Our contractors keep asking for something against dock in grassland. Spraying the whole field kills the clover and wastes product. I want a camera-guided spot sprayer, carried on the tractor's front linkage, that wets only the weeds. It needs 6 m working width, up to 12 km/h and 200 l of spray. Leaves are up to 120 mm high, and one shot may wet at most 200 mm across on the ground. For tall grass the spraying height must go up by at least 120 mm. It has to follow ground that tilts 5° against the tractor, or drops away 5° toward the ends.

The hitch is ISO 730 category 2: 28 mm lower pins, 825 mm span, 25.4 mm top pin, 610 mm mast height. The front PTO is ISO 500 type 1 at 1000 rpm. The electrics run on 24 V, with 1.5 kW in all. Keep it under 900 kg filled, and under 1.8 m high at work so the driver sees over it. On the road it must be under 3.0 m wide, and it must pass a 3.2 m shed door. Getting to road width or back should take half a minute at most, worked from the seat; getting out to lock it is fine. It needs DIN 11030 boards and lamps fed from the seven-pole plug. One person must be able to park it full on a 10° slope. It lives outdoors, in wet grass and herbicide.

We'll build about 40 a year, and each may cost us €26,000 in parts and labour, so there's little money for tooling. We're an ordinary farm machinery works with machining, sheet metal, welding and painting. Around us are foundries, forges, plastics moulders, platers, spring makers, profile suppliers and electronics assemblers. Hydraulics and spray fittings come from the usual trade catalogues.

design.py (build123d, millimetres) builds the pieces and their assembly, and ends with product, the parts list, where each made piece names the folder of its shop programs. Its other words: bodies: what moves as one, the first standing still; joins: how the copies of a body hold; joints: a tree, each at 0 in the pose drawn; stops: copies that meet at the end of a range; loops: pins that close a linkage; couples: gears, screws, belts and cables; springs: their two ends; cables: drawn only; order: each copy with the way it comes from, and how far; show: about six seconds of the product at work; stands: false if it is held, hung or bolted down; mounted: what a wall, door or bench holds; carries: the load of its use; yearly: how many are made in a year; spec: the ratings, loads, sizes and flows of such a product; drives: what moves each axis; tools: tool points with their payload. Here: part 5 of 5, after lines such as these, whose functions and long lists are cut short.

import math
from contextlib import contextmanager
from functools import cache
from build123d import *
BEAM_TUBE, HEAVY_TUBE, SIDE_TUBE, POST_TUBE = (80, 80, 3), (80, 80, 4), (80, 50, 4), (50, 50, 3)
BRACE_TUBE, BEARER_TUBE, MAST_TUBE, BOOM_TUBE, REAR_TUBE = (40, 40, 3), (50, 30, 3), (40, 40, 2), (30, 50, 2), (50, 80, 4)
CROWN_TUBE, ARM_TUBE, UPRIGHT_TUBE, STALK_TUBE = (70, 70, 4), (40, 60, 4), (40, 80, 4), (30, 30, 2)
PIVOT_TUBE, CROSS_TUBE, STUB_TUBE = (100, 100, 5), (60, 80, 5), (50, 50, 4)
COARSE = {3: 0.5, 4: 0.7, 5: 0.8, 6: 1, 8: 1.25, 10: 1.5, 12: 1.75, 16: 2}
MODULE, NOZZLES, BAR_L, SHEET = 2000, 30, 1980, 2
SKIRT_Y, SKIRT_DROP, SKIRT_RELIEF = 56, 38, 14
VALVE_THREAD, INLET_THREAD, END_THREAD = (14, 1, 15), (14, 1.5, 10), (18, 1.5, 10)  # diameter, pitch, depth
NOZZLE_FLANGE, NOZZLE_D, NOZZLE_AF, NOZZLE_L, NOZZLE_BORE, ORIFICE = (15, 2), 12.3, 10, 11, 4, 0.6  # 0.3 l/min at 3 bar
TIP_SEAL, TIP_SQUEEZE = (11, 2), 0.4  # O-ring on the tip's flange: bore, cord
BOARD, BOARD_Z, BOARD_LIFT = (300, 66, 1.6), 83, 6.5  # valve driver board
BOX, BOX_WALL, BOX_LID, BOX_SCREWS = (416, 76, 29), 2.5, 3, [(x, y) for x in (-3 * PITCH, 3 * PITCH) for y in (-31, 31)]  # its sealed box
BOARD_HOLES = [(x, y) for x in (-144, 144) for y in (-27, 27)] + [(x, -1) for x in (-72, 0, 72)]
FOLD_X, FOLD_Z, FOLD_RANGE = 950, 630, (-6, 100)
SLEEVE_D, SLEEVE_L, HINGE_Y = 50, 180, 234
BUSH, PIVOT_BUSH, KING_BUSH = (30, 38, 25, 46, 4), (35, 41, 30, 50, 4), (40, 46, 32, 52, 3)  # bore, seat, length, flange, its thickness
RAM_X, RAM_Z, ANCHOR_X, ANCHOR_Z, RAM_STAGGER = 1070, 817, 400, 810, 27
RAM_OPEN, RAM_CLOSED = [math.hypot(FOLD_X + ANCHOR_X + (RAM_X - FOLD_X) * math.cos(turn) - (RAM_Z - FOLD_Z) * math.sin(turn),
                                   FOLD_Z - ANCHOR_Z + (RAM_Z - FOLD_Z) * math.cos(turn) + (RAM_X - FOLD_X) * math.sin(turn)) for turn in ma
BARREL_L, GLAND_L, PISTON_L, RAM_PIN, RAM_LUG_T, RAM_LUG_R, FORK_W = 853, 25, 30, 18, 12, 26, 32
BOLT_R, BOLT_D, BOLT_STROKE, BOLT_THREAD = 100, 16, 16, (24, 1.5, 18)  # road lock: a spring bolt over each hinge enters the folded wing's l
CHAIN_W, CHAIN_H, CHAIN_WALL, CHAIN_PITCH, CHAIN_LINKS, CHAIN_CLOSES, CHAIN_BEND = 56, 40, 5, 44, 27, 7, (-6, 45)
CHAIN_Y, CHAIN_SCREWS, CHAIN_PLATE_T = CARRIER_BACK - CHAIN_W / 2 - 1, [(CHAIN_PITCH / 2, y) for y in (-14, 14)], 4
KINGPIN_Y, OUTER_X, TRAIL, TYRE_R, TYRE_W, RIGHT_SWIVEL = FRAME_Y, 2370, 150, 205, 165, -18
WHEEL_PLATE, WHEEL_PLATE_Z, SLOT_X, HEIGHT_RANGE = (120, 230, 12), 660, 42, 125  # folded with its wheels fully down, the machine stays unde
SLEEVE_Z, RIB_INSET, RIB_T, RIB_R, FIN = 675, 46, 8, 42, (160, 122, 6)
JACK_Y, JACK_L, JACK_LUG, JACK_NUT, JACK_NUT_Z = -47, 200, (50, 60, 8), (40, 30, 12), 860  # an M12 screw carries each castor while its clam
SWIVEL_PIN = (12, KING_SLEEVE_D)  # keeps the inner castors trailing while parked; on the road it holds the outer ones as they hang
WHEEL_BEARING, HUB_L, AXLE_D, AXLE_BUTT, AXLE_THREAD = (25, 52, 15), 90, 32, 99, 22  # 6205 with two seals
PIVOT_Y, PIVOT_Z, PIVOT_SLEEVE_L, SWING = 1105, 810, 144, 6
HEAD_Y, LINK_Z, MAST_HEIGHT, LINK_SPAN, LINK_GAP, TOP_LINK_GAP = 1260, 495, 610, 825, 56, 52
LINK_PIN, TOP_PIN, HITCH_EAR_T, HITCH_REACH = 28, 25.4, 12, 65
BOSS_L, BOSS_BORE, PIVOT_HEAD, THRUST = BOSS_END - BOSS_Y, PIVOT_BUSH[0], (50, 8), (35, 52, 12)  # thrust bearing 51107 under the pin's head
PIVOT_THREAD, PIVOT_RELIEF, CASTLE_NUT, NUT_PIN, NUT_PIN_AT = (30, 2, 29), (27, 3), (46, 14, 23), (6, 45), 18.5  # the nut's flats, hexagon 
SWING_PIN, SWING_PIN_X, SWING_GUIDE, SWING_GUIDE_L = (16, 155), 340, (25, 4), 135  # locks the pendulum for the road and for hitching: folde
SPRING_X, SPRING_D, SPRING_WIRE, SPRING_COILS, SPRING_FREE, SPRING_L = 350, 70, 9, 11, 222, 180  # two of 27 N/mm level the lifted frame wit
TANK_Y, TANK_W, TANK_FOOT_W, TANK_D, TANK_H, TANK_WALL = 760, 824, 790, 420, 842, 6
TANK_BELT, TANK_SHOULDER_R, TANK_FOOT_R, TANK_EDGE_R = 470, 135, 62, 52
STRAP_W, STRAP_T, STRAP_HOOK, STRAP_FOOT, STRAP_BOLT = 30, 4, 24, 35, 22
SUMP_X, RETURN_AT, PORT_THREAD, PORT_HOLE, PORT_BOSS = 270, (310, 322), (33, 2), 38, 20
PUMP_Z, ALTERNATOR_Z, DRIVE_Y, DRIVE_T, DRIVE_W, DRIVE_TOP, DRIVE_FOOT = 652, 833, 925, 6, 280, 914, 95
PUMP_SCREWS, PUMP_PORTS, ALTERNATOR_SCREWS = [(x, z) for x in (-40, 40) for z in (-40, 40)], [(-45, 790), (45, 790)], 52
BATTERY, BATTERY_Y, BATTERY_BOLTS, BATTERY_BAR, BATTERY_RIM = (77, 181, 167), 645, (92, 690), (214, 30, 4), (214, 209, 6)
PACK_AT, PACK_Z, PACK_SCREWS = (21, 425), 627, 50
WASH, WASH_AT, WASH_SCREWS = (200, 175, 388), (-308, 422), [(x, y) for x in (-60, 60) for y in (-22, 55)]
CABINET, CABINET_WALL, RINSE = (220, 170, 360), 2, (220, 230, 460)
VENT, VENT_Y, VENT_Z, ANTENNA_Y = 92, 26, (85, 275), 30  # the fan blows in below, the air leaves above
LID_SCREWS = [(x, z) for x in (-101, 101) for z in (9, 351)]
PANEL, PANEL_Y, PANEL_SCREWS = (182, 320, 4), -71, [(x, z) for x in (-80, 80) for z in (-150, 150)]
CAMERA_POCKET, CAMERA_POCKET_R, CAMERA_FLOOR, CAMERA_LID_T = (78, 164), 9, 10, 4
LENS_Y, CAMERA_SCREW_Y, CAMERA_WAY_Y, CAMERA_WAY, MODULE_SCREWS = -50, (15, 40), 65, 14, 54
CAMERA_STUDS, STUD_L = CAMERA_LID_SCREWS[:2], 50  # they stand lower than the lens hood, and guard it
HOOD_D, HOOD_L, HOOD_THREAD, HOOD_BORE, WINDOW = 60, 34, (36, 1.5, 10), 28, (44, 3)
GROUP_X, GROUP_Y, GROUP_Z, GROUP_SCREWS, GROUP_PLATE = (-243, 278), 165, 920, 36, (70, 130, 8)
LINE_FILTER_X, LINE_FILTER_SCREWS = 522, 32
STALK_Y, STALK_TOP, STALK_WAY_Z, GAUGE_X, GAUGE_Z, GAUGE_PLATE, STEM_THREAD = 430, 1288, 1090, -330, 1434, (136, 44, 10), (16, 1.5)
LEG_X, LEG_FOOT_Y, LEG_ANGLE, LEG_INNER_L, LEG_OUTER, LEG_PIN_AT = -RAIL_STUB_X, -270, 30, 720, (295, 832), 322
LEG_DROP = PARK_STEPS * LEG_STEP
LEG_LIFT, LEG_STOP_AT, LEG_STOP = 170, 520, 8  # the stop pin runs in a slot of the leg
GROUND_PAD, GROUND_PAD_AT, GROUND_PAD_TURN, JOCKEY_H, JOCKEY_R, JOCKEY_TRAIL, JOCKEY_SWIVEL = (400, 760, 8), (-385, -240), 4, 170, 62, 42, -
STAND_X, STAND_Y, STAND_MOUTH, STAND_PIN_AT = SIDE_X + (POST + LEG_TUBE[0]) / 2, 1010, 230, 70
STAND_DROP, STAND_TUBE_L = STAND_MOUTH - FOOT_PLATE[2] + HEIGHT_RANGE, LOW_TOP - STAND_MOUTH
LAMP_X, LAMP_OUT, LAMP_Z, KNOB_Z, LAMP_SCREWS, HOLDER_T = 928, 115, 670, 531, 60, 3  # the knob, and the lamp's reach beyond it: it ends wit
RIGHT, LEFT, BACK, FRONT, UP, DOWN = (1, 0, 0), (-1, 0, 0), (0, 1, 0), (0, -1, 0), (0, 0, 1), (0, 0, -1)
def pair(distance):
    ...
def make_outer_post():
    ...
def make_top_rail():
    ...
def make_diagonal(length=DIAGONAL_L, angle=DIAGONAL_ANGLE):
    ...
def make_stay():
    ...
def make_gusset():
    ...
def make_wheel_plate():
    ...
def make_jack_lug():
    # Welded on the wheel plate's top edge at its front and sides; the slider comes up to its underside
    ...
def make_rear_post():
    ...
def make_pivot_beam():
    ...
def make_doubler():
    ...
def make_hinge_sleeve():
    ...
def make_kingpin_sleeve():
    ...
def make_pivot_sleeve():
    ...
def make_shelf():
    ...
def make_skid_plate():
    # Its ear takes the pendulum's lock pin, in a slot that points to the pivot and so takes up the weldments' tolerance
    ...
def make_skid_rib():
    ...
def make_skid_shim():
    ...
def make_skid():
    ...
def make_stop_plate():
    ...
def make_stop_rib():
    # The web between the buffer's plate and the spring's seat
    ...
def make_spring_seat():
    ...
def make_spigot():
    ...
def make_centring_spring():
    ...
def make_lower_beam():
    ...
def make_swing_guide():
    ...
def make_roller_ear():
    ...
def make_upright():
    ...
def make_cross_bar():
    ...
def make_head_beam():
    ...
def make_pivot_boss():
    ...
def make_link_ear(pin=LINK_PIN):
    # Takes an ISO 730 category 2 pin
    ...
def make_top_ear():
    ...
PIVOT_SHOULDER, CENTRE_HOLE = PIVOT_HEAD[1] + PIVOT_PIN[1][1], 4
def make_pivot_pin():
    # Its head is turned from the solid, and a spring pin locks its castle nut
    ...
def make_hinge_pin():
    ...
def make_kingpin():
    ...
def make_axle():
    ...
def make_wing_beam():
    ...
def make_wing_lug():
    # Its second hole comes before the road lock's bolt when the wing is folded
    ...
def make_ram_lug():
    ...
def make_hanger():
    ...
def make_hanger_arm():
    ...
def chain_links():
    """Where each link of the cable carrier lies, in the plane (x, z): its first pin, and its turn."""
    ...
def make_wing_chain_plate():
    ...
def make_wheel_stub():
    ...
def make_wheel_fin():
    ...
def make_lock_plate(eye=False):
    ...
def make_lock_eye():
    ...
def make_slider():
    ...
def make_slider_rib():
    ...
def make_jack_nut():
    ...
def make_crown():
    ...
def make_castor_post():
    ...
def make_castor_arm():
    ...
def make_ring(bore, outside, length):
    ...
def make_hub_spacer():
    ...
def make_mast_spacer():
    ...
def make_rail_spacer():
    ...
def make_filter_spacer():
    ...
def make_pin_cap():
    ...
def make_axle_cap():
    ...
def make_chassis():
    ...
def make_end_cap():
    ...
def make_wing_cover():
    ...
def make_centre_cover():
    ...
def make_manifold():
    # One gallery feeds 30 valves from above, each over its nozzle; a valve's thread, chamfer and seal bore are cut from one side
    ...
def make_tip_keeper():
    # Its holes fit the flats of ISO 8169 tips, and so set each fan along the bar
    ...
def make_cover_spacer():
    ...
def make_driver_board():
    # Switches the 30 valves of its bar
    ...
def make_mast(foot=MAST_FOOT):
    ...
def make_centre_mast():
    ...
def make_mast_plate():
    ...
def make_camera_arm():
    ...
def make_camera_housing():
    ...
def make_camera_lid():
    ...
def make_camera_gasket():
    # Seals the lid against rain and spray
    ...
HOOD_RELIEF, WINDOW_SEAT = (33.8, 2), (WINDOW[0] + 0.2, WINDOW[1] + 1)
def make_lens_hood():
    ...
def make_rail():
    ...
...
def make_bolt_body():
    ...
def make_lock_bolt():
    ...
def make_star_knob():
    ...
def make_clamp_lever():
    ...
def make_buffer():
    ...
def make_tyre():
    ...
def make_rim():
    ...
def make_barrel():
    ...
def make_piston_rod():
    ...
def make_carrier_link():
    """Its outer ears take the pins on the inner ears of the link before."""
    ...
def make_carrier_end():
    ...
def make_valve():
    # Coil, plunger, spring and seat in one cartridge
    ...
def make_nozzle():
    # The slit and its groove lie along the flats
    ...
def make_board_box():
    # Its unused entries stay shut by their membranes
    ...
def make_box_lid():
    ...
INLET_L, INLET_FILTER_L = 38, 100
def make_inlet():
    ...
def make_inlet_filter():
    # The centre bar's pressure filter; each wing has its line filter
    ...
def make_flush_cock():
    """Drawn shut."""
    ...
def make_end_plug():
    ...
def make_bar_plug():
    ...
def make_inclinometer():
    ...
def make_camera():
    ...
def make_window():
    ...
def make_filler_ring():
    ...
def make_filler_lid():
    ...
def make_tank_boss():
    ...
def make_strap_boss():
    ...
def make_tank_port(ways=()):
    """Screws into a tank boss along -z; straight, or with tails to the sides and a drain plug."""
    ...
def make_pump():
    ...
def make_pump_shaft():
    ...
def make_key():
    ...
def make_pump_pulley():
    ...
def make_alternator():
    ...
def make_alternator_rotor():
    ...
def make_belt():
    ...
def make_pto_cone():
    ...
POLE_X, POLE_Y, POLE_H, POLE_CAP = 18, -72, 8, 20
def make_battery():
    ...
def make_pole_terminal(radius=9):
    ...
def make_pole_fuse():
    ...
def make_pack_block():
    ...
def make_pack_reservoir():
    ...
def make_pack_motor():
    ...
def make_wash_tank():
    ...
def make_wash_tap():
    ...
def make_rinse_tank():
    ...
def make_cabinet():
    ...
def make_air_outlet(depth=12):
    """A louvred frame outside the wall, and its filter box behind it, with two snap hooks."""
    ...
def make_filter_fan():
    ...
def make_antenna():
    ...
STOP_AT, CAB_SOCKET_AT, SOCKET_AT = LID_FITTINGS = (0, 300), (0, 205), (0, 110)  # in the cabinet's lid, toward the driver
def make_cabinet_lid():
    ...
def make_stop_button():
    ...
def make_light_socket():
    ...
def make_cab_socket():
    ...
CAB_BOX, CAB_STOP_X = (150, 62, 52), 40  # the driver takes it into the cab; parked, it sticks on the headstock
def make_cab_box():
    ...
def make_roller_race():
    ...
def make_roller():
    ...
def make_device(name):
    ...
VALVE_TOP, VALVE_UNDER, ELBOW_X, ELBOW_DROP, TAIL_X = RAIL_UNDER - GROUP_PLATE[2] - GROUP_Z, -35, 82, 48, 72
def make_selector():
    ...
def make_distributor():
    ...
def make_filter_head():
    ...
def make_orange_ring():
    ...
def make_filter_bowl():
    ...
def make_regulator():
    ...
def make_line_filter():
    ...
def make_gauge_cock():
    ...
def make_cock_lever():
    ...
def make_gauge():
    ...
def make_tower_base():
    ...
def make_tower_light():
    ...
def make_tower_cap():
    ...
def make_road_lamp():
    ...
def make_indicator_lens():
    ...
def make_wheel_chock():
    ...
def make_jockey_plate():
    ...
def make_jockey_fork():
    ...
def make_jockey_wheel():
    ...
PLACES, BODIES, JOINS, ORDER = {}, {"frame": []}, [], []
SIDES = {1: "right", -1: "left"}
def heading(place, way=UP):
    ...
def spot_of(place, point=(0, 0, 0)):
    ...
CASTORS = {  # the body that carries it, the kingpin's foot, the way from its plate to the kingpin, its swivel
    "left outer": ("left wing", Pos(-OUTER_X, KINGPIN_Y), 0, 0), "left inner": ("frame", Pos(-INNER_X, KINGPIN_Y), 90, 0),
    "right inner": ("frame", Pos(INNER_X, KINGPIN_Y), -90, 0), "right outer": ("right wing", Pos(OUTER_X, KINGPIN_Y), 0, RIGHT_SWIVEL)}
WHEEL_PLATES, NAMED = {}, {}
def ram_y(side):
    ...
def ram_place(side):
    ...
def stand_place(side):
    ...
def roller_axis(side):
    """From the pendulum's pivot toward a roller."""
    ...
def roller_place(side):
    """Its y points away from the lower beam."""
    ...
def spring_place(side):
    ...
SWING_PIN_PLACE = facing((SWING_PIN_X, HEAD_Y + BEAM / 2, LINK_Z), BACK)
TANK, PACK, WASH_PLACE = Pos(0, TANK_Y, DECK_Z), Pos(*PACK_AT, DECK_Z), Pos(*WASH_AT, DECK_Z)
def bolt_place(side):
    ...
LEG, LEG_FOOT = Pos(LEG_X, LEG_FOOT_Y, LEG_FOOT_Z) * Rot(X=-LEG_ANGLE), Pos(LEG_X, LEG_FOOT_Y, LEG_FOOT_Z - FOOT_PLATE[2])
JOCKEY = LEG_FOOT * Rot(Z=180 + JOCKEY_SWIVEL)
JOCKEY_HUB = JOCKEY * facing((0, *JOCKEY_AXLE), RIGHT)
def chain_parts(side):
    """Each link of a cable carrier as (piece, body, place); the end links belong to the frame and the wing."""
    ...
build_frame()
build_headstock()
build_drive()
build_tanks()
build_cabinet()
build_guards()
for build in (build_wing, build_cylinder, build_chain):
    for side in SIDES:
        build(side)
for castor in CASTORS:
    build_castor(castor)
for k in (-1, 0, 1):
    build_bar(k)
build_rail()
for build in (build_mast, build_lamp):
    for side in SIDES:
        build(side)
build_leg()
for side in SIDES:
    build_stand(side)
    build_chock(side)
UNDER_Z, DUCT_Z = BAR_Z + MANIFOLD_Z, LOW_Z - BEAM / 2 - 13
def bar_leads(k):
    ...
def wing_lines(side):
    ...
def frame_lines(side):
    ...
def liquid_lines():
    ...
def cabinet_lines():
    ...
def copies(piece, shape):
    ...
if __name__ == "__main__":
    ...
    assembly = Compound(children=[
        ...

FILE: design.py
        *copies("Rear post", make_rear_post()),  # Rear post
        *copies("Stop plate", make_stop_plate()),  # Stop plate
        *copies("Stop rib", make_stop_rib()),  # Stop rib
        *copies("Spring seat", make_spring_seat()),  # Spring seat
        *copies("Spigot", make_spigot()),  # Spigot
        *copies("Skid plate", make_skid_plate()),  # Skid plate
        *copies("Skid rib", make_skid_rib()),  # Skid rib
        *copies("Top rail", make_top_rail()),  # Top rail
        *copies("Rail spacer", make_rail_spacer()),  # Rail spacer
        *copies("Filter spacer", make_filter_spacer()),  # Filter spacer
        *copies("Outer post", make_outer_post()),  # Outer post
        *copies("Diagonal", make_diagonal()),  # Diagonal
        *copies("Gusset", make_gusset()),  # Gusset
        *copies("Wheel plate", make_wheel_plate()),  # Wheel plate
        *copies("Jack lug", make_jack_lug()),  # Jack lug
        *copies("Pivot beam", make_pivot_beam()),  # Pivot beam
        *copies("Stay", make_stay()),  # Stay
        *copies("Doubler", make_doubler()),  # Doubler
        *copies("Pivot sleeve", make_pivot_sleeve()),  # Pivot sleeve
        *copies("Shelf", make_shelf()),  # Shelf
        *copies("Pivot bush", make_bush(PIVOT_BUSH)),  # Pivot bush
        *copies("Plug 80x80x3", make_tube_plug(BEAM_TUBE)),  # Plug 80x80x3
        *copies("Plug 50x50x3", make_tube_plug(POST_TUBE)),  # Plug 50x50x3
        *copies("Plug 80x80x4", make_tube_plug(HEAVY_TUBE)),  # Plug 80x80x4
        *copies("Plug 100x100x5", make_tube_plug(PIVOT_TUBE)),  # Plug 100x100x5
        *copies("Deck grommet", make_deck_grommet()),  # Deck grommet
        *copies("Skid shim", make_skid_shim()),  # Skid shim
        *copies("Skid", make_skid()),  # Skid
        *copies("Countersunk screw M6x20", make_sunk_screw()),  # Countersunk screw M6x20
        *copies("Buffer", make_buffer()),  # Buffer
        *copies("Lower beam", make_lower_beam()),  # Lower beam
        *copies("Upright", make_upright()),  # Upright
        *copies("Cross bar", make_cross_bar()),  # Cross bar
        *copies("Head beam", make_head_beam()),  # Head beam
        *copies("Pivot boss", make_pivot_boss()),  # Pivot boss
        *copies("Swing guide", make_swing_guide()),  # Swing guide
        *copies("Roller ear", make_roller_ear()),  # Roller ear
        *copies("Roller race", make_roller_race()),  # Roller race
        *copies("Roller", make_roller()),  # Roller
        *copies("Roller pin", make_roller_pin()),  # Roller pin
        *copies("Link ear", make_link_ear()),  # Link ear
        *copies("Top ear", make_top_ear()),  # Top ear
        *copies("Link pin", make_hitch_pin(LINK_PIN, LINK_GAP)),  # Link pin
        *copies("Linch pin", make_linch_pin()),  # Linch pin
        *copies("Top pin", make_hitch_pin(TOP_PIN, TOP_LINK_GAP)),  # Top pin
        *copies("Pivot pin", make_pivot_pin()),  # Pivot pin
        *copies("Thrust ring", make_ring(*THRUST[:2], THRUST[2] / 2)),  # Thrust ring
        *copies("Thrust race", make_ring(THRUST[0] + 0.2, THRUST[1], THRUST[2] / 2)),  # Thrust race
        *copies("Castle nut", make_castle_nut()),  # Castle nut
        *copies("Nut pin", make_nut_pin()),  # Nut pin
        *copies("Centring spring", make_centring_spring()),  # Centring spring
        *copies("Pin cap", make_pin_cap()),  # Pin cap
        *copies("Hex bolt M12x30", make_hex_bolt(12, 30)),  # Hex bolt M12x30
        *copies("Swing pin", make_swing_pin()),  # Swing pin
        *copies("Cab box", make_cab_box()),  # Cab box
        *copies("Cab stop", make_stop_button()),  # Cab stop
        *copies("Stand sign", make_stand_sign()),  # Stand sign
        *copies("Drive plate", make_drive_plate()),  # Drive plate
        *copies("Drive cheek", make_drive_cheek()),  # Drive cheek
        *copies("Heat shield", make_heat_shield()),  # Heat shield
        *copies("Pump", make_pump()),  # Pump
        *copies("Pump shaft", make_pump_shaft()),  # Pump shaft
        *copies("Hex bolt M10x20", make_hex_bolt(10, 20)),  # Hex bolt M10x20
        *copies("Alternator", make_alternator()),  # Alternator
        *copies("Alternator rotor", make_alternator_rotor()),  # Alternator rotor
        *copies("Washer M8", make_washer(8)),  # Washer M8
        *copies("Hex bolt M8x20", make_hex_bolt(8, 20)),  # Hex bolt M8x20
        *copies("Key", make_key()),  # Key
        *copies("Pump pulley", make_pump_pulley()),  # Pump pulley
        *copies("Set screw M8x12", make_set_screw()),  # Set screw M8x12
        *copies("Belt", make_belt()),  # Belt
        *copies("Lock nut M8", make_lock_nut(8)),  # Lock nut M8
        *copies("Battery", make_battery()),  # Battery
        *copies("Pole terminal", make_pole_terminal()),  # Pole terminal
        *copies("Pole fuse", make_pole_fuse()),  # Pole fuse
        *copies("Battery bar", make_battery_bar()),  # Battery bar
        *copies("Hex bolt M8x190", make_hex_bolt(8, 190)),  # Hex bolt M8x190
        *copies("Pack block", make_pack_block()),  # Pack block
        *copies("Pack reservoir", make_pack_reservoir()),  # Pack reservoir
        *copies("Pack motor", make_pack_motor()),  # Pack motor
        *copies("Wash tank", make_wash_tank()),  # Wash tank
        *copies("Wash tap", make_wash_tap()),  # Wash tap
        *copies("Hex bolt M8x16", make_hex_bolt(8, 16)),  # Hex bolt M8x16
        *copies("Tank", make_tank()),  # Tank
        *copies("Tank boss", make_tank_boss()),  # Tank boss
        *copies("Strap boss", make_strap_boss()),  # Strap boss
        *copies("Filler ring", make_filler_ring()),  # Filler ring
        *copies("Filler lid", make_filler_lid()),  # Filler lid
        *copies("Tapping screw 4.8x16", make_tapping_screw()),  # Tapping screw 4.8x16
        *copies("Sump elbow", make_tank_port([RIGHT])),  # Sump elbow
        *copies("Sump tee", make_tank_port([LEFT, BACK])),  # Sump tee
        *copies("Return port", make_tank_port()),  # Return port
        *copies("Tank strap", make_tank_strap()),  # Tank strap
        *copies("Button screw M8x16", make_button_screw(8, 16)),  # Button screw M8x16
        *copies("Hex bolt M8x25", make_hex_bolt(8, 25)),  # Hex bolt M8x25
        *copies("Cabinet", make_cabinet()),  # Cabinet
        *copies("Antenna", make_antenna()),  # Antenna
        *copies("Panel", make_panel()),  # Panel
        *copies("Vision computer", make_device("Vision computer")),  # Vision computer
        *copies("Ethernet switch", make_device("Ethernet switch")),  # Ethernet switch
        *copies("Converter", make_device("Converter")),  # Converter
        *copies("Fuse block", make_device("Fuse block")),  # Fuse block
        *copies("Contactor", make_device("Contactor")),  # Contactor
        *copies("Socket screw M4x8", make_socket_screw(4, 8)),  # Socket screw M4x8
        *copies("Socket screw M5x12", make_socket_screw(5, 12)),  # Socket screw M5x12
        *copies("Filter fan", make_filter_fan()),  # Filter fan
        *copies("Air outlet", make_air_outlet()),  # Air outlet
        *copies("Cabinet lid", make_cabinet_lid()),  # Cabinet lid
        *copies("Socket screw M5x16", make_socket_screw(5, 16)),  # Socket screw M5x16
        *copies("Stop button", make_stop_button()),  # Stop button
        *copies("Light socket", make_light_socket()),  # Light socket
        *copies("Cab socket", make_cab_socket()),  # Cab socket
        *copies("Rinse tank", make_rinse_tank()),  # Rinse tank
        *copies("Hex bolt M6x12", make_hex_bolt(6, 12)),  # Hex bolt M6x12
        *copies("Upper guard", make_upper_guard()),  # Upper guard
        *copies("Guard lid", make_guard_lid()),  # Guard lid
        *copies("Belt guard", make_belt_guard()),  # Belt guard
        *copies("Clinch nut M6", make_clinch_nut(6)),  # Clinch nut M6
        *copies("Socket screw M6x10", make_socket_screw(6, 10)),  # Socket screw M6x10
        *copies("PTO cone", make_pto_cone()),  # PTO cone
        *copies("Wing beam", make_wing_beam()),  # Wing beam
        *copies("Mast spacer", make_mast_spacer()),  # Mast spacer
        *copies("Wing lug", make_wing_lug()),  # Wing lug
        *copies("Hinge sleeve", make_hinge_sleeve()),  # Hinge sleeve
        *copies("Ram lug", make_ram_lug()),  # Ram lug
        *copies("Hanger", make_hanger()),  # Hanger
        *copies("Hanger arm", make_hanger_arm()),  # Hanger arm
        *copies("Wing chain plate", make_wing_chain_plate()),  # Wing chain plate
        *copies("Wheel stub", make_wheel_stub()),  # Wheel stub
        *copies("Wheel fin", make_wheel_fin()),  # Wheel fin
        *copies("Bush", make_bush(BUSH)),  # Bush
        *copies("Plug 40x40x3", make_tube_plug(BRACE_TUBE)),  # Plug 40x40x3
        *copies("Lock eye", make_lock_eye()),  # Lock eye
        *copies("Hex bolt M12x110", make_hex_bolt(12, 110)),  # Hex bolt M12x110
        *copies("Lock nut M12", make_lock_nut(12)),  # Lock nut M12
        *copies("Inclinometer", make_inclinometer()),  # Inclinometer
        *copies("Socket screw M4x10", make_socket_screw(4, 10)),  # Socket screw M4x10
        *copies("Hinge pin", make_hinge_pin()),  # Hinge pin
        *copies("Bolt body", make_bolt_body()),  # Bolt body
        *copies("Lock bolt", make_lock_bolt()),  # Lock bolt
        *copies("Lock plate", make_lock_plate()),  # Lock plate
        *copies("Barrel", make_barrel()),  # Barrel
        *copies("Piston rod", make_piston_rod()),  # Piston rod
        *copies("Clevis pin", make_clevis_pin()),  # Clevis pin
        *copies("Circlip", make_circlip()),  # Circlip
        *copies("Carrier end", make_carrier_end()),  # Carrier end
        *copies("Carrier link", make_carrier_link()),  # Carrier link
        *copies("Hex bolt M5x10", make_hex_bolt(5, 10)),  # Hex bolt M5x10
        *copies("Slider", make_slider()),  # Slider
        *copies("Slider rib", make_slider_rib()),  # Slider rib
        *copies("Kingpin sleeve", make_kingpin_sleeve()),  # Kingpin sleeve
        *copies("Jack nut", make_jack_nut()),  # Jack nut
        *copies("Hex bolt M12x200", make_hex_bolt(12, JACK_L)),  # Hex bolt M12x200
        *copies("Swivel pin", make_swivel_pin()),  # Swivel pin
        *copies("King bush", make_bush(KING_BUSH)),  # King bush
        *copies("Crown", make_crown()),  # Crown
        *copies("Kingpin", make_kingpin()),  # Kingpin
        *copies("Castor post", make_castor_post()),  # Castor post
        *copies("Castor arm", make_castor_arm()),  # Castor arm
        *copies("Axle", make_axle()),  # Axle
        *copies("Plug 70x70x4", make_tube_plug(CROWN_TUBE)),  # Plug 70x70x4
        *copies("Plug 40x60x4", make_tube_plug(ARM_TUBE)),  # Plug 40x60x4
        *copies("Rim", make_rim()),  # Rim
        *copies("Tyre", make_tyre()),  # Tyre
        *copies("Bearing inner ring", make_ring(WHEEL_BEARING[0], 33.6, WHEEL_BEARING[2])),  # Bearing inner ring
        *copies("Bearing outer ring", make_ring(34.2, *WHEEL_BEARING[1:])),  # Bearing outer ring
        *copies("Hub spacer", make_hub_spacer()),  # Hub spacer
        *copies("Axle cap", make_axle_cap()),  # Axle cap
        *copies("Hex bolt M10x30", make_hex_bolt(10, 30)),  # Hex bolt M10x30
        *copies("Washer M12", make_washer(12)),  # Washer M12
        *copies("Clamp lever", make_clamp_lever()),  # Clamp lever
        *copies("Socket screw M12x30", make_socket_screw(12, 30)),  # Socket screw M12x30
        *copies("Chassis", make_chassis()),  # Chassis
        *copies("End cap", make_end_cap()),  # End cap
        *copies("Clinch nut M4", make_clinch_nut(4)),  # Clinch nut M4
        *copies("Grommet", make_grommet()),  # Grommet
        *copies("Driver board", make_driver_board()),  # Driver board
        *copies("Board box", make_board_box()),  # Board box
        *copies("Box lid", make_box_lid()),  # Box lid
        *copies("Button screw M4x10", make_button_screw(4, 10)),  # Button screw M4x10
        *copies("Socket screw M3x6", make_socket_screw(3, 6)),  # Socket screw M3x6
        *copies("Manifold", make_manifold()),  # Manifold
        *copies("End plug", make_end_plug()),  # End plug
        *copies("Valve", make_valve()),  # Valve
        *copies("Nozzle", make_nozzle()),  # Nozzle
        *copies("Tip seal", make_tip_seal()),  # Tip seal
        *copies("Tip keeper", make_tip_keeper()),  # Tip keeper
        *copies("Inlet", make_inlet()),  # Inlet
        *copies("Inlet filter", make_inlet_filter()),  # Inlet filter
        *copies("Flush cock", make_flush_cock()),  # Flush cock
        *copies("Cover spacer", make_cover_spacer()),  # Cover spacer
        *copies("Button screw M6x12", make_button_screw(6, 12)),  # Button screw M6x12
        *copies("Bar plug", make_bar_plug()),  # Bar plug
        *copies("Socket screw M8x12", make_socket_screw(8, 12)),  # Socket screw M8x12
        *copies("Wing cover", make_wing_cover()),  # Wing cover
        *copies("Button screw M6x10", make_button_screw(6, 10)),  # Button screw M6x10
        *copies("Socket screw M4x16", make_socket_screw(4, 16)),  # Socket screw M4x16
        *copies("Lock nut M4", make_lock_nut(4)),  # Lock nut M4
        *copies("Centre cover", make_centre_cover()),  # Centre cover
        *copies("Lamp block", make_lamp_block()),  # Lamp block
        *copies("Socket screw M6x40", make_socket_screw(6, 40)),  # Socket screw M6x40
        *copies("Lock nut M6", make_lock_nut(6)),  # Lock nut M6
        *copies("Rail", make_rail()),  # Rail
        *copies("Rail stub", make_rail_stub()),  # Rail stub
        *copies("Rail foot", make_rail_foot()),  # Rail foot
        *copies("Rail knee", make_rail_knee()),  # Rail knee
        *copies("Gauge post", make_gauge_post()),  # Gauge post
        *copies("Gauge plate", make_gauge_plate()),  # Gauge plate
        *copies("Valve bracket", make_valve_bracket()),  # Valve bracket
        *copies("Leg cheek", make_leg_cheek()),  # Leg cheek
        *copies("Centre mast", make_centre_mast()),  # Centre mast
        *copies("Camera arm", make_camera_arm()),  # Camera arm
        *copies("Plug 30x50x2", make_tube_plug(BOOM_TUBE)),  # Plug 30x50x2
        *copies("Camera housing", make_camera_housing()),  # Camera housing
        *copies("Cable seal", make_cable_seal()),  # Cable seal
        *copies("Lens hood", make_lens_hood()),  # Lens hood
        *copies("Window", make_window()),  # Window
        *copies("Camera", make_camera()),  # Camera
        *copies("Camera gasket", make_camera_gasket()),  # Camera gasket
        *copies("Camera lid", make_camera_lid()),  # Camera lid
        *copies("Button screw M4x12", make_button_screw(4, 12)),  # Button screw M4x12
        *copies("Stud", make_stud()),  # Stud
        *copies("Socket screw M6x12", make_socket_screw(6, 12)),  # Socket screw M6x12
        *copies("Selector valve", make_selector()),  # Selector valve
        *copies("Distributor", make_distributor()),  # Distributor
        *copies("Socket screw M6x20", make_socket_screw(6, 20)),  # Socket screw M6x20
        *copies("Filter head", make_filter_head()),  # Filter head
        *copies("Filter ring", make_orange_ring()),  # Filter ring
        *copies("Filter bowl", make_filter_bowl()),  # Filter bowl
        *copies("Regulator", make_regulator()),  # Regulator
        *copies("Regulator ring", make_orange_ring()),  # Regulator ring
        *copies("Gauge cock", make_gauge_cock()),  # Gauge cock
        *copies("Cock lever", make_cock_lever()),  # Cock lever
        *copies("Thin nut M16x1.5", make_thin_nut()),  # Thin nut M16x1.5
        *copies("Gauge", make_gauge()),  # Gauge
        *copies("Tower base", make_tower_base()),  # Tower base
        *copies("Green light", make_tower_light()),  # Green light
        *copies("Red light", make_tower_light()),  # Red light
        *copies("Tower cap", make_tower_cap()),  # Tower cap
        *copies("Hex bolt M10x80", make_hex_bolt(10, 80)),  # Hex bolt M10x80
        *copies("Lock nut M10", make_lock_nut(10)),  # Lock nut M10
        *copies("Line filter", make_line_filter()),  # Line filter
        *copies("Socket screw M6x65", make_socket_screw(6, 65)),  # Socket screw M6x65
        *copies("Mast plate", make_mast_plate()),  # Mast plate
        *copies("Mast", make_mast()),  # Mast
        *copies("Lamp holder", make_lamp_holder()),  # Lamp holder
        *copies("Road lamp", make_road_lamp()),  # Road lamp
        *copies("Indicator lens", make_indicator_lens()),  # Indicator lens
        *copies("Button screw M5x12", make_button_screw(5, 12)),  # Button screw M5x12
        *copies("Warning board", make_warning_board()),  # Warning board
        *copies("Lock nut M5", make_lock_nut(5)),  # Lock nut M5
        *copies("Star knob", make_star_knob()),  # Star knob
        *copies("Leg tube", make_leg_tube()),  # Leg tube
        *copies("Leg foot", make_leg_foot()),  # Leg foot
        *copies("Leg", make_leg()),  # Leg
        *copies("Jockey plate", make_jockey_plate()),  # Jockey plate
        *copies("Jockey fork", make_jockey_fork()),  # Jockey fork
        *copies("Jockey wheel", make_jockey_wheel()),  # Jockey wheel
        *copies("Stop pin", make_stop_pin()),  # Stop pin
        *copies("Stop clip", make_stop_clip()),  # Stop clip
        *copies("Lock pin", make_lock_pin()),  # Lock pin
        *copies("Ground pad", make_ground_pad()),  # Ground pad
        *copies("Stand", make_stand()),  # Stand
        *copies("Spring pin", make_spring_pin()),  # Spring pin
        *copies("Wheel chock", make_wheel_chock()),  # Wheel chock
    ])


# ---------------------------------------------------------------- the product
GREY, BLACK, BLACK_PLASTIC = "#b4b8bb paint", "black paint", "black plastic"
S235, S355, ALU = "mild steel S235", "structural steel S355", "aluminium 6061-T6"
MADE = [
    (S355, GREY, "Carrier, Hinge arm, Side member, Deck bearer, Inner post, Outer post, Top rail, Diagonal, Gusset, Wheel plate, Rear post, Pivot beam, Shelf, Skid plate, Stop plate, Stop rib, "
                 "Tank chock, Stand tube, Bar pad, Wing beam, Hanger, Hanger arm, Wheel stub, Wheel fin, Hinge ear, Anchor lug, Pivot sleeve, Wing lug, Ram lug, Hinge sleeve, "
                 "Lower beam, Upright, Cross bar, Head beam, Pivot boss, Link ear, Top ear, "
                 "Ear pad, Lock ear, Tank stop, Stay, Doubler, Spring seat, Spigot, Skid rib, Roller ear, Jack lug, Chock bar"),
    (S235, GREY, "Deck, Frame chain plate, Wing chain plate, Battery rim, Mast spacer, Rail spacer, Filter spacer, Chassis, End cap, Wing cover, Centre cover, Drive plate, "
                 "Drive cheek, Heat shield, Swing guide"),
    (S355, BLACK, "Kingpin sleeve, Kingpin, Axle, Slider, Slider rib, Crown, Castor post, Castor arm, Mast, Centre mast, Mast plate, Camera arm, Rail, Rail stub, Rail foot, Valve bracket, "
                  "Gauge post, Gauge plate, Leg cheek, Leg tube, Leg, Leg foot, Stand, Tank strap, Lock plate, Lock eye, Jack nut, Rail knee"),
    (S235, BLACK, "Belt guard, Upper guard, Guard lid"),
    (S355, "zinc steel", "Pin cap, Axle cap"),
    (S235, "zinc steel", "Hub spacer, Skid shim, Battery bar, Lamp holder, Lamp block, Panel"),
    ("alloy steel 42CrMo4", "zinc steel", "Hinge pin, Pivot pin"),
    ("aluminium 6063-T6", "aluminium", "Manifold"),
    (ALU, "aluminium", "Cover spacer, Camera housing, Camera lid"),
    (ALU, BLACK, "Lens hood"),
    ("aluminium 5052-H32", "#c8102a paint", "Warning board"),
    ("aluminium 5052-H32", "#e8c010 paint", "Stand sign"),
    ("stainless steel 304", "stainless steel", "Tip keeper"),
    ("wear steel 450 HB", "zinc steel", "Skid"),
    ("spring steel", BLACK, "Centring spring"),
    ("foam", "black rubber", "Camera gasket"),
    ("PP", "#23272e plastic", "Ground pad"),
    ("HDPE", "#0a84ee plastic", "Tank"),
    ("FR4", "green", "Driver board")]
pieces = {name: {"folder": name.lower().replace(" ", "_"), "material": material, "finish": finish}
          for material, finish, names in MADE for name in names.split(", ")}


def thread(male, d, pitch, start, way, length):
    return {"male": male, "d": d, "pitch": pitch, "from": start, "to": tuple(Vector(start) + Vector(way) * length)}


def tapped(d, spots, way, depth):
    return [thread(False, d, COARSE[d], spot, way, depth) for spot in spots]


def stem(d, pitch, length):
    return [thread(True, d, pitch, (0, 0, 0), DOWN, length)]


def bought(name, finish, material, grams, threads=()):
    return {"bought": name, "finish": finish, "material": material, "grams": grams, **({"threads": threads} if threads else {})}


STANDARDS = {"Socket screw": "ISO4762", "Button screw": "ISO7380", "Hex bolt": "ISO4017", "Lock nut": "ISO10511", "Thin nut": "ISO4035", "Washer": "ISO7089", "Countersunk screw": "ISO10642",
             "Set screw": "ISO4026", "Tapping screw": "TAPPING", "Clinch nut": "CLINCH"}
for name in PLACES:
    kind, _, size = name.rpartition(" ")
    if kind in STANDARDS:
        pieces[name] = {"bought": f"{STANDARDS[kind]} {size}"} | ({"finish": "stainless steel"} if kind == "Button screw" and size != "M8x16" else {})
    elif kind == "Plug":
        pieces[name] = {"bought": f"ribbed tube plug {size}", "finish": BLACK_PLASTIC, "material": "LDPE"}

CYLINDER = f"double-acting hydraulic cylinder 40/22, {RAM_CLOSED:.0f} closed, {RAM_OPEN - RAM_CLOSED:.0f} stroke, with clevis ends, one screwed for setting, end cushions, free G1/4 ports and a hose-break valve for 12 l/min"
WHEEL = "ribbed implement wheel 16 x 6.50-8, 6 ply, 400 kg, with hub for 6205 bearings"
PUMP = "diaphragm pump 50 l/min 15 bar at 1000 rpm, with 1 3/8 inch PTO shaft"
ALTERNATOR = "self-exciting alternator 28 V 55 A with regulator and poly-V pulley"
POWER_PACK = "hydraulic power pack 24 V 800 W, 2 l/min, relief 12 MPa lifting and 6 MPa lowering, two seat valve sections with load holding, lowering brake and an unthrottled float"
SUCTION_FILTER, REGULATOR = "suction filter 50 mesh, 25 tail", "pressure regulator and relief valve 0.1 to 0.6 MPa"
SIGNAL_TOWER, COCK_NAME = "LED signal tower red and green 24 V 2 W", "bulkhead ball cock M16 x 1.5 with M10 x 1 gauge port"
ROAD_LAMP, SWIVEL_CASTOR = "LED front position and indicator lamp 12 V 3 W", "swivel castor 125 mm with plate for 80 x 60 bolts, 250 kg"
WASH_TANK, ENCLOSURE, LID = "hand-wash tank 12 l with tap", "enclosure IP55 220 x 360 x 170 with lid seal and strain-relieving membrane cable entries", "screwed tank lid 250 with ring, gasket and breather"
PORTS, POLE_SCREW = stem(*PORT_THREAD, PORT_BOSS), stem(5, 0.8, 8)
VALVE_THREADS = tapped(6, [(x, 0, VALVE_TOP) for x in pair(GROUP_SCREWS)], DOWN, 14) + [thread(False, 26, 1.5, (0, 0, VALVE_UNDER), UP, 14)]
HEAD_THREAD = [thread(True, 26, 1.5, (0, 0, 0), UP, 12)]
CHAIN_NAME = "plastic cable carrier 40 x 56, 27 links of 44, with brass inserts in its end brackets"
TRACK_ROLLER, THRUST_BEARING = "sealed yoke track roller NUTR 1747", "shrouded thrust ball bearing 51107, 35 x 52 x 12"
SPRING_BOLT = "index plunger 16 x 16 with spring and rest position, M24 x 1.5"
BOARD_BOX = "enclosure IP67 416 x 76 x 32 with lid seal, brass inserts and strain-relieving membrane cable entries"
PENDANT = "cab control box IP65 with emergency stop, two hold-to-run buttons 24 V 4 A, magnet foot and 5 m of cable"

pieces |= {
    "Bearing inner ring": {"bought": "BEARING 6205"}, "Bearing outer ring": {"bought": "BEARING 6205"},
    "Bush": bought("flanged bronze bush 30 x 38 x 25, self-lubricating", "bronze", "phosphor bronze", 110),
    "Pivot bush": bought("flanged bronze bush 35 x 41 x 30, self-lubricating", "bronze", "phosphor bronze", 120),
    "King bush": bought("flanged bronze bush 40 x 46 x 32, self-lubricating", "bronze", "phosphor bronze", 120),
    "Buffer": bought("rubber buffer 40 x 30 with M8 stud", "black rubber", "rubber NR", 70, stem(8, 1.25, 10)),
    "Grommet": bought("cable grommet 12", "black rubber", "rubber EPDM", 1),
    "Deck grommet": bought("hose grommet 32", "black rubber", "rubber EPDM", 4),
    "Cable seal": bought("split sealing bush 14 for a 6 cable", "black rubber", "rubber EPDM", 2),
    "Stud": {"bought": f"ROD M4x{STUD_L}"},
    "Stop pin": bought("clevis pin 8 x 56 with groove", "zinc steel", "steel C45", 22), "Stop clip": {"bought": "DIN6799 6"},
    "Spring pin": bought("spring pin ISO 8752 8 x 50", "blackened steel", "spring steel", 11),
    "Link pin": bought("lower link pin category 2, 28 mm", "zinc steel", "steel C45", 580),
    "Top pin": bought("top link pin category 2, 25.4 mm", "zinc steel", "steel C45", 470),
    "Linch pin": bought("linch pin 10 with spring clip", "zinc steel", "spring steel", 50),
    "Clevis pin": bought("clevis pin 18 x 38 with groove", "zinc steel", "steel C45", 95),
    "Circlip": {"bought": "DIN6799 12"},
    "Lock pin": bought("ball lock pin 12 x 50", "zinc steel", "stainless steel 420", 90),
    "Swing pin": bought("ball lock pin 16 x 155", "zinc steel", "stainless steel 420", 310),
    "Swivel pin": bought("ball lock pin 12 x 60", "zinc steel", "stainless steel 420", 100),
    "Bolt body": bought(SPRING_BOLT, "zinc steel", "steel C45", 130, stem(*BOLT_THREAD)), "Lock bolt": bought(SPRING_BOLT, "blackened steel", "steel C45", 160),
    "Roller race": bought(TRACK_ROLLER, "steel", "bearing steel 100Cr6", 45), "Roller": bought(TRACK_ROLLER, "steel", "bearing steel 100Cr6", 165),
    "Roller pin": bought("clevis pin 17 x 43 with groove", "zinc steel", "steel C45", 90),
    "Thrust ring": bought(THRUST_BEARING, "steel", "bearing steel 100Cr6", 45), "Thrust race": bought(THRUST_BEARING, "steel", "bearing steel 100Cr6", 45),
    "Castle nut": bought("castle nut DIN 937 M30 x 2", "zinc steel", "steel C45", 150, [thread(False, *PIVOT_THREAD[:2], (0, 0, 0), UP, CASTLE_NUT[2])]),
    "Nut pin": bought("spring pin ISO 8752 6 x 45", "blackened steel", "spring steel", 6),
    "Key": bought("parallel key DIN 6885 10 x 8 x 28", "steel", "steel C45", 17),
    "Star knob": bought("star knob 75 with M10 x 14 stud", BLACK_PLASTIC, "PA6-GF30", 80, stem(10, 1.5, 14)),
    "Clamp lever": bought("adjustable clamping lever M12 x 30", BLACK, "steel C45", 190, stem(12, 1.75, 30)),
    "Rim": bought(WHEEL, "#8d98a6 paint", S235, 3000), "Tyre": bought(WHEEL, "black rubber", "rubber NR", 3200),
    "Barrel": bought(CYLINDER, BLACK, S355, 5600), "Piston rod": bought(CYLINDER, "chrome", "steel C45", 2600),
    "Carrier link": bought(CHAIN_NAME, "#22252a plastic", "PA6", 24),
    "Carrier end": bought(CHAIN_NAME, "#22252a plastic", "PA6", 26, [hole for side in SIDES for hole in tapped(5, [(*spot, side * (CHAIN_W / 2 + 1)) for spot in CHAIN_SCREWS], (0, 0, -side), CHAIN_WALL + 1)]),
    "Valve": bought("cartridge solenoid valve 2/2 normally shut, 24 V 4.8 W, M14 x 1, FKM seals at thread and nose, sealed plug IP67", BLACK_PLASTIC, "stainless steel 316", 110, stem(*VALVE_THREAD[:2], 14)),
    "Inlet": bought("hose tail 10 with M14 x 1.5 and seal", "stainless steel", "stainless steel 316", 45, stem(*INLET_THREAD)),
    "Inlet filter": bought("in-line filter 100 mesh, 10 bar, with hose tail 10, M14 x 1.5 and seal", "stainless steel", "stainless steel 316", 190, stem(*INLET_THREAD)),
    "Flush cock": bought("miniature ball cock M14 x 1.5 with seal", "stainless steel", "stainless steel 316", 60, stem(*INLET_THREAD)),
    "Nozzle": bought("calibrated flat-fan spray tip ISO 8169, 15 degrees, 0.3 l/min at 3 bar", "stainless steel", "stainless steel 303", 10),
    "Tip seal": {"bought": f"ORING {TIP_SEAL[0]}x{TIP_SEAL[1]}", "material": "rubber FKM"},
    "Board box": bought(BOARD_BOX, "#c9cbc8 plastic", "PC V0", 200, tapped(3, [(x, y, BOARD_LIFT) for x, y in BOARD_HOLES], DOWN, 5.2)
                        + tapped(4, [(x, y, 0) for x, y in BOX_SCREWS], UP, 10) + tapped(4, [(x, y, BOX[2]) for x, y in BOX_SCREWS], DOWN, 10)),
    "Box lid": bought(BOARD_BOX, "#c9cbc8 plastic", "PC V0", 115),
    "End plug": bought("sealing plug DIN 906 M18 x 1.5", "stainless steel", "stainless steel 316", 15, stem(*END_THREAD[:2], 9)),
    "Bar plug": bought("heavy-duty keyed connector, 10 poles 16 A, IP65", BLACK_PLASTIC, "PA6-GF30", 170),
    "Inclinometer": bought("inclinometer 360 degrees about its base's normal, 24 V 0.5 W, IP67", BLACK_PLASTIC, "PBT-GF30", 60),
    "Camera": bought("global-shutter colour camera 3 MP with 85 degree lens, PoE 3 W", BLACK, ALU, 140),
    "Window": bought("coated glass window 44 x 3", "clear", "glass", 12),
    "Filler ring": bought(LID, BLACK_PLASTIC, "PP", 330),
    "Filler lid": bought(LID, BLACK_PLASTIC, "PP", 480),
    "Tank boss": bought("spin-weld tank boss M33 x 2", "#0a84ee plastic", "HDPE", 25, [thread(False, *PORT_THREAD, (0, 0, PORT_BOSS), DOWN, PORT_BOSS + TANK_WALL)]),
    "Strap boss": bought("spin-weld blind boss with brass insert M8", "#0a84ee plastic", "HDPE", 20, tapped(8, [(0, 0, STRAP_T)], DOWN, 14)),
    "Sump elbow": bought("swivel tank elbow M33 x 2 with 25 tail, seal and drain plug", BLACK_PLASTIC, "PP", 70, PORTS),
    "Sump tee": bought("swivel tank tee M33 x 2 with two 25 tails, seal and drain plug", BLACK_PLASTIC, "PP", 80, PORTS),
    "Return port": bought("agitator jet M33 x 2 with 12 tail and seal", BLACK_PLASTIC, "PP", 40, PORTS),
    "Pump": bought(PUMP, "#5a1418 paint", "aluminium A380", 9500, tapped(10, [(x, 0, z) for x, z in PUMP_SCREWS], FRONT, 20)),
    "Pump shaft": bought(PUMP, "steel", "alloy steel 42CrMo4", 2500),
    "Pump pulley": bought("poly-V pulley 6PK 192, bore 35 with keyway", "blackened steel", "cast iron", 2900, tapped(8, [(0, 30, 16.5)], FRONT, 12.5)),
    "Alternator": bought(ALTERNATOR, "aluminium", "aluminium A380", 3600, tapped(8, [(x, 0, 0) for x in pair(2 * ALTERNATOR_SCREWS)], FRONT, 18)),
    "Alternator rotor": bought(ALTERNATOR, "steel", "steel C45", 2400),
    "Belt": bought("poly-V belt 6PK 790", "black rubber", "rubber EPDM", 90),
    "PTO cone": bought("PTO guard cone 184 x 225", "#e8c010 plastic", "HDPE", 350),
    "Battery": bought("AGM battery 12 V 22 Ah", "#26282c plastic", "ABS", 6300, tapped(5, [(x, POLE_Y, BATTERY[2] + POLE_H) for x in pair(2 * POLE_X)], DOWN, 10)),
    "Pole terminal": bought("pole terminal M5 for 10 mm2 under an insulating cap", BLACK_PLASTIC, "brass", 25, POLE_SCREW),
    "Pole fuse": bought("pole fuse 80 A 58 V, M5, under an insulating cap", "red plastic", "brass", 50, POLE_SCREW),
    "Pack block": bought(POWER_PACK, "aluminium", ALU, 5200, tapped(10, [(0, y, 0) for y in pair(PACK_SCREWS)], UP, 20)),
    "Pack reservoir": bought(POWER_PACK, "#8794a8 paint", S235, 3600), "Pack motor": bought(POWER_PACK, BLACK, S235, 6200),
    "Wash tank": bought(WASH_TANK, "white plastic", "HDPE", 1400, tapped(8, [(x, y, 0) for x, y in WASH_SCREWS], UP, 14)), "Wash tap": bought(WASH_TANK, BLACK_PLASTIC, "PP", 40),
    "Rinse tank": bought("rinse tank 21 l with feet, cap and outlet", "white plastic", "HDPE", 1900),
    "Cabinet": bought(ENCLOSURE, "#c9cbc8 paint", ALU, 1900, tapped(5, [(x, PANEL_Y, CABINET[2] / 2 + z) for x, z in PANEL_SCREWS], FRONT, 10) + tapped(5, [(x, CABINET[1] / 2, z) for x, z in LID_SCREWS], FRONT, 14)
                      + [thread(False, *STEM_THREAD, (0, ANTENNA_Y, CABINET[2]), DOWN, 16)]),
    "Filter fan": bought("filter fan 24 V 3 W, 25 m3/h, IP55, snaps into a 92 x 92 cut-out", "#c9cbc8 plastic", "ABS", 220),
    "Air outlet": bought("outlet filter IP55, snaps into a 92 x 92 cut-out", "#c9cbc8 plastic", "ABS", 70),
    "Antenna": bought("combined GNSS and WLAN antenna with M16 x 1.5 stem and seal", BLACK_PLASTIC, "ASA", 90, stem(*STEM_THREAD, 16)),
    "Cabinet lid": bought(ENCLOSURE, "#c9cbc8 paint", ALU, 850, [thread(False, 22, 1.5, (*spot, 0), UP, 4) for spot in LID_FITTINGS]),
    "Stop button": bought("emergency stop button, two break contacts 24 V 4 A", "red plastic", "PC", 60, stem(22, 1.5, 20)),
    "Light socket": bought("7-pole lighting socket ISO 1724", BLACK_PLASTIC, "PA6", 80, stem(22, 1.5, 20)),
    "Cab socket": bought("keyed 7-pole socket IP67 with plug, for the stop loop", BLACK_PLASTIC, "PA6", 70, stem(22, 1.5, 20)),
    "Cab box": bought(PENDANT, "#e8c010 plastic", "PC", 700, [thread(False, 22, 1.5, (CAB_STOP_X, 0, CAB_BOX[2]), DOWN, 20)]), "Cab stop": bought(PENDANT, "red plastic", "PC", 60, stem(22, 1.5, 20)),
    "Vision computer": bought("fanless GPU computer 19 V 60 W with RS-485, 24 V outputs, GNSS and WLAN", BLACK, ALU, 1300),
    "Ethernet switch": bought("PoE Ethernet switch, 5 ports, 24 V 15 W", "#3a5a8c paint", ALU, 350),
    "Converter": bought("DC converter 24 V to 19 V 120 W", "aluminium", ALU, 330),
    "Fuse block": bought("fuse and terminal block, 8 blade fuses to 15 A", BLACK_PLASTIC, "PA6 V0", 180),
    "Contactor": bought("contactor 24 V 100 A with isolator, 50 A strip fuse and return stud", "#4a4d52 plastic", "PA6 V0", 380),
    "Selector valve": bought("three-way ball valve DN25, tank or rinse", "stainless steel", "stainless steel 316", 1100, VALVE_THREADS),
    "Distributor": bought("distributor block with pressure sensor 0 to 10 bar, 24 V 0.5 W", "stainless steel", "stainless steel 316", 1000, VALVE_THREADS),
    "Filter head": bought(SUCTION_FILTER, BLACK_PLASTIC, "PP", 130, HEAD_THREAD), "Filter ring": bought(SUCTION_FILTER, "#ff7410 plastic", "PP", 90),
    "Filter bowl": bought(SUCTION_FILTER, "#b9b9b6 plastic", "PP", 220),
    "Regulator": bought(REGULATOR, BLACK_PLASTIC, "PP", 320, HEAD_THREAD), "Regulator ring": bought(REGULATOR, "#ff7410 plastic", "PP", 90),
    "Line filter": bought("line filter 100 mesh, 10 bar, with brass inserts", "white plastic", "PP", 320, tapped(6, [(x, 0, 0) for x in pair(LINE_FILTER_SCREWS)], DOWN, 17)),
    "Gauge cock": bought(COCK_NAME, "stainless steel", "stainless steel 316", 240, [thread(True, *STEM_THREAD, (0, 0, 0), UP, 18), thread(False, 10, 1, (0, 0, 18), DOWN, 12)]),
    "Cock lever": bought(COCK_NAME, "#d8202a plastic", "PA6", 20),
    "Gauge": bought("pressure gauge 100, 0 to 6 bar", "stainless steel", "stainless steel 304", 620, stem(10, 1, 10)),
    "Tower base": bought(SIGNAL_TOWER, BLACK_PLASTIC, "PC", 50, stem(*STEM_THREAD, 10)), "Green light": bought(SIGNAL_TOWER, "#0f9a58 plastic", "PC", 20),
    "Red light": bought(SIGNAL_TOWER, "#f01030 plastic", "PC", 20), "Tower cap": bought(SIGNAL_TOWER, BLACK_PLASTIC, "PC", 6),
    "Road lamp": bought(ROAD_LAMP, "#dfe3e8 plastic", "PC", 170, tapped(5, [(x, 0, 0) for x in pair(LAMP_SCREWS)], UP, 10)), "Indicator lens": bought(ROAD_LAMP, "#f07a10 plastic", "PC", 15),
    "Jockey plate": bought(SWIVEL_CASTOR, "zinc steel", S235, 600), "Jockey fork": bought(SWIVEL_CASTOR, "zinc steel", S235, 800),
    "Jockey wheel": bought(SWIVEL_CASTOR, "#2f8a6c plastic", "PA6", 450),
    "Wheel chock": bought("wheel chock 200 x 120 x 110 with slot for a 40 x 8 bar", "#e8c010 plastic", "PP", 1500)}
pieces["Pivot pin"]["threads"] = [thread(True, *PIVOT_THREAD[:2], (0, 0, PIVOT_SHOULDER + PIVOT_RELIEF[1]), UP, PIVOT_THREAD[2] - PIVOT_RELIEF[1])]
pieces["Jack nut"]["threads"] = tapped(12, [(0, 0, 0)], UP, JACK_NUT[2])
pieces["Lens hood"]["threads"] = [thread(True, *HOOD_THREAD[:2], (0, 0, HOOD_RELIEF[1]), UP, HOOD_THREAD[2] - HOOD_RELIEF[1])]
pieces["Camera housing"]["threads"] = [thread(False, *HOOD_THREAD[:2], (0, LENS_Y, 0), UP, CAMERA_FLOOR)]


def joint(name, kind, on, moves, at, axis, **more):
    return {"name": name, "type": kind, "on": on, "moves": moves, "at": at, "axis": axis, **more}


SWING_PULL, SWIVEL_PULL, JACK_LEAD = SWING_PIN[1] + 25, SWIVEL_PIN[1] + 25, COARSE[12] / 360
joints = [
    joint("swing pin", "slide", "frame", "swing pin", spot_of(SWING_PIN_PLACE), BACK, range=(0, SWING_PULL), loose=True),
    joint("pendulum", "hinge", "frame", "headstock", (0, PIVOT_Y, PIVOT_Z), FRONT, range=(-SWING, SWING), after={"swing pin": SWING_PULL}, holds_by=["Swing pin-1", NAMED["swing guide"]]),
    joint("pto", "hinge", "frame", "pump shaft", (0, DRIVE_Y, PUMP_Z), BACK),
    joint("alternator", "hinge", "frame", "alternator rotor", (0, DRIVE_Y, ALTERNATOR_Z), BACK),
    joint("leg pin", "slide", "frame", "leg pin", spot_of(LEG, (0, 0, LEG_PIN_AT)), RIGHT, range=(0, 75), loose=True),
    joint("leg", "slide", "frame", "leg", spot_of(LEG, (0, 0, LEG_PIN_AT)), heading(LEG), range=(-LEG_DROP, LEG_LIFT), after={"leg pin": 75}, holds_by=["Lock pin-1", "Leg-1"]),
    # The pad only lies on the grass under the leg, and is no part of the frame
    joint("ground pad", "slide", "frame", "ground pad", (*GROUND_PAD_AT, 0), FRONT, range=(0, 800), loose=True),
    joint("jockey swivel", "hinge", "leg", "jockey fork", spot_of(JOCKEY), UP),
    joint("jockey wheel", "hinge", "jockey fork", "jockey wheel", spot_of(JOCKEY_HUB), heading(JOCKEY_HUB))]
loops = []
for side, hand in SIDES.items():
    stand = spot_of(stand_place(side), (0, 0, STAND_PIN_AT))
    joints += [
        joint(f"{hand} stand pin", "slide", "frame", f"{hand} stand pin", stand, (side, 0, 0), range=(0, 75), loose=True),
        joint(f"{hand} stand", "slide", "frame", f"{hand} stand", stand, DOWN, range=(0, STAND_DROP), after={f"{hand} stand pin": 75}, holds_by=NAMED["stand lock", side]),
        joint(f"{hand} fold", "hinge", "frame", f"{hand} wing", (side * FOLD_X, HINGE_Y, FOLD_Z), (0, -side, 0), range=FOLD_RANGE),
        joint(f"{hand} lock", "slide", "frame", f"{hand} lock", spot_of(bolt_place(side)), FRONT, range=(0, BOLT_STROKE), after={f"{hand} fold": FOLD_RANGE[1]}),
        joint(f"{hand} roller", "hinge", "headstock", f"{hand} roller", spot_of(roller_place(side)), roller_axis(side)),
        joint(f"{hand} cylinder", "hinge", "frame", f"{hand} barrel", spot_of(ram_place(side)), (0, -side, 0)),
        joint(f"{hand} ram", "slide", f"{hand} barrel", f"{hand} rod", spot_of(ram_place(side), (BARREL_L, 0, 0)), heading(ram_place(side), RIGHT))]
    loops.append({"between": [f"{hand} rod", f"{hand} wing"], "at": (side * RAM_X, ram_y(side), RAM_Z), "axis": BACK})
    links = chain_parts(side)
    for k in [*range(1, CHAIN_CLOSES), *range(CHAIN_LINKS - 1, CHAIN_CLOSES, -1)]:
        way, bent = 1 if k < CHAIN_CLOSES else -1, round((chain_links()[k].inverse() * chain_links()[k - 1]).orientation.Z)
        on, moves = (links[k - 1][1], links[k][1])[::way]
        joints.append(joint(f"{hand} carrier pin {k}", "hinge", on, moves, spot_of(links[k][2]), (0, side * way, 0), range=[limit - bent for limit in CHAIN_BEND], limp=True))
    # The pin that closes the loop bends no further than the others
    loops.append({"between": [links[CHAIN_CLOSES - 1][1], links[CHAIN_CLOSES][1]], "at": spot_of(links[CHAIN_CLOSES][2]), "axis": BACK})
for name, (body, foot, turn, swivel) in CASTORS.items():
    fork, locked = foot * Rot(Z=swivel), {}
    if "inner" in name:
        joints.append(joint(f"{name} pin", "slide", f"{name} slider", f"{name} pin", spot_of(foot, (0, 0, SLEEVE_Z + SLEEVE_L / 2)), BACK, range=(0, SWIVEL_PULL), loose=True))
        locked = {"after": {f"{name} pin": SWIVEL_PULL}, "holds_by": NAMED["swivel lock", name]}
    joints += [
        joint(f"{name} jack", "hinge", body, f"{name} jack", spot_of(foot * Rot(Z=turn), (0, JACK_Y, JACK_NUT_Z)), UP, range=(0, HEIGHT_RANGE / JACK_LEAD)),
        joint(f"{name} height", "slide", body, f"{name} slider", spot_of(foot, (0, 0, SLEEVE_Z)), DOWN, range=(0, HEIGHT_RANGE), holds_by=[NAMED["washer", name], *WHEEL_PLATES[name]]),
        joint(f"{name} swivel", "hinge", f"{name} slider", f"{name} castor", spot_of(foot, (0, 0, SLEEVE_Z)), UP, **locked),
        joint(f"{name} wheel", "hinge", f"{name} castor", f"{name} wheel", spot_of(fork, (0, TRAIL, TYRE_R)), heading(fork, RIGHT))]


def at_work(turns, roll):
    return {"pto": 720 * turns, "pendulum": roll, "right fold": max(roll, 0), "left fold": max(-roll, 0), **{f"{name} wheel": 360 * turns for name in CASTORS}}


# Supply rails
#   28 V 55 A from the alternator, buffered by two 12 V batteries in series behind an 80 A pole fuse, through 10 mm2 leads to the contactor's isolator.
#   24 V switched, 60 A, behind the contactor, whose coil either stop button breaks, on the cabinet or on the cab box: power pack motor (45 A for 9 s, 6 mm2, fused 50 A), and through the fuse block
#     three bars (6 A each, fused 10 A), converter, Ethernet switch and cabinet fan.
#   19 V 6 A from the converter: vision computer; its 24 V outputs work the pack's relay and valves (1 A each) and the signal tower; it reads the pressure sensor, and the speed by its antenna.
#     The pack's relay and valves are fed through the cab box's hold-to-run buttons, by the cab socket's cable; with its plug out, the contactor drops.
#   48 V PoE 10 W from the Ethernet switch: three cameras, each by its own cable, through carrier and mast.
#   12 V 1 A from the tractor's lighting plug: socket, fuse block, the centre bar's cable and plug, two road lamps.
#   5 V 0.1 A on each driver board, which takes 24 V and RS-485 from the bar's plug, switches 30 valves by a two-core lead each, and reads its inclinometer.
product = {
    "name": "Camera-guided spot sprayer, 6 m",
    "yearly": 40,
    "pieces": pieces,
    "bodies": BODIES,
    "joins": JOINS,
    "joints": joints,
    "stops": [{"joint": "pendulum", "at": side * SWING, "between": [NAMED["lower beam"][0], buffer]} for side, buffer in zip(SIDES, NAMED["buffers"])]
    + [{"joint": f"{hand} fold", "at": end, "between": NAMED["cylinder", side]} for side, hand in SIDES.items() for end in FOLD_RANGE]
    + [{"joint": "leg", "at": end, "between": ["Leg-1", "Stop pin-1"]} for end in (-LEG_DROP, LEG_LIFT)]
    + [{"joint": f"{hand} stand", "at": end, "between": [part, NAMED["stand tube", side]]} for side, hand in SIDES.items() for end, part in zip((0, STAND_DROP), NAMED["stand stops", side])],
    "loops": loops,
    "couples": [{"follows": "alternator", "drive": "pto", "between": [NAMED["small pulley"], NAMED["pulley"]], "belt": "Belt-1"}]
    + [{"follows": f"{name} height", "drive": f"{name} jack", "ratio": JACK_LEAD, "between": NAMED["jack", name]} for name in CASTORS],
    "springs": [{"copy": spring, "from": ["headstock", spot_of(spring_place(side))], "to": ["frame", spot_of(spring_place(side), (0, 0, SPRING_L))]} for side, spring in zip(SIDES, NAMED["springs"])],
    # 877 mm2 of annulus on a lever of 187: 100 bar rated, 120 bar at the relief; 2 l/min. The brake is the pack's load-holding valves.
    # The figures hold for the level wing; folded, where the road lock holds it, the lever is 69
    "drives": [{"joint": f"{hand} fold", "by": NAMED["cylinder", side], "rated": 1600, "peak": 1950, "speed": 12, "brake": True} for side, hand in SIDES.items()],
    "tools": [{"on": f"Nozzle-{n}", "at": spot_of(PLACES["Nozzle"][n - 1]), "payload_kg": 1} for n in (1, 3 * NOZZLES)]
    + [{"on": "Tank-1", "at": spot_of(TANK, (0, 0, TANK_BELT)), "payload_kg": 200}],
    "cables": liquid_lines() + cabinet_lines() + [cable for side in SIDES for cable in frame_lines(side) + wing_lines(side)] + [lead for k in (-1, 0, 1) for lead in bar_leads(k)],
    "order": ORDER,
    "stands": False,
    "mounted": ["Link pin-1", "Link pin-2", "Top pin-1"],
    "carries": [{"on": ["Tank-1"], "newtons": 2000}],
    "show": [
        {"move": {"leg pin": 75, "swing pin": SWING_PULL, "left inner pin": SWIVEL_PULL, "right inner pin": SWIVEL_PULL, "right outer swivel": -RIGHT_SWIVEL}, "seconds": 0.3},
        {"move": {"leg": LEG_LIFT}, "seconds": 0.5},
        {"move": {"leg pin": 0}, "seconds": 0.2},
        {"light": True, "seconds": 0.2},
        {"move": at_work(1, 5), "seconds": 1, "steady": True},
        {"move": at_work(2, -5), "seconds": 1, "steady": True},
        {"move": {"pendulum": 0, "left fold": 0}, "seconds": 0.3},
        {"move": {"swing pin": 0}, "seconds": 0.2},
        {"move": {"right fold": FOLD_RANGE[1], "left fold": FOLD_RANGE[1]}, "seconds": 1.6},
        {"move": {"right lock": BOLT_STROKE, "left lock": BOLT_STROKE}, "seconds": 0.2},
        {"move": {"right lock": 0, "left lock": 0}, "seconds": 0.2},
        {"move": {"right fold": 0, "left fold": 0}, "seconds": 1.2}],
    "spec": {"size": [2 * MODULE + BAR_L, None, 1486], "grams": 500000, "volts": 24, "watts": 1500,
             "flows": [{"of": "water", "bar": 3, "in": (0, SKIRT_Y + INLET_FILTER_L - 2, UNDER_Z), "out": spot_of(PLACES["Nozzle"][NOZZLES], (0, 0, 0.5 - NOZZLE_L)), "bore": 0.5}]}}
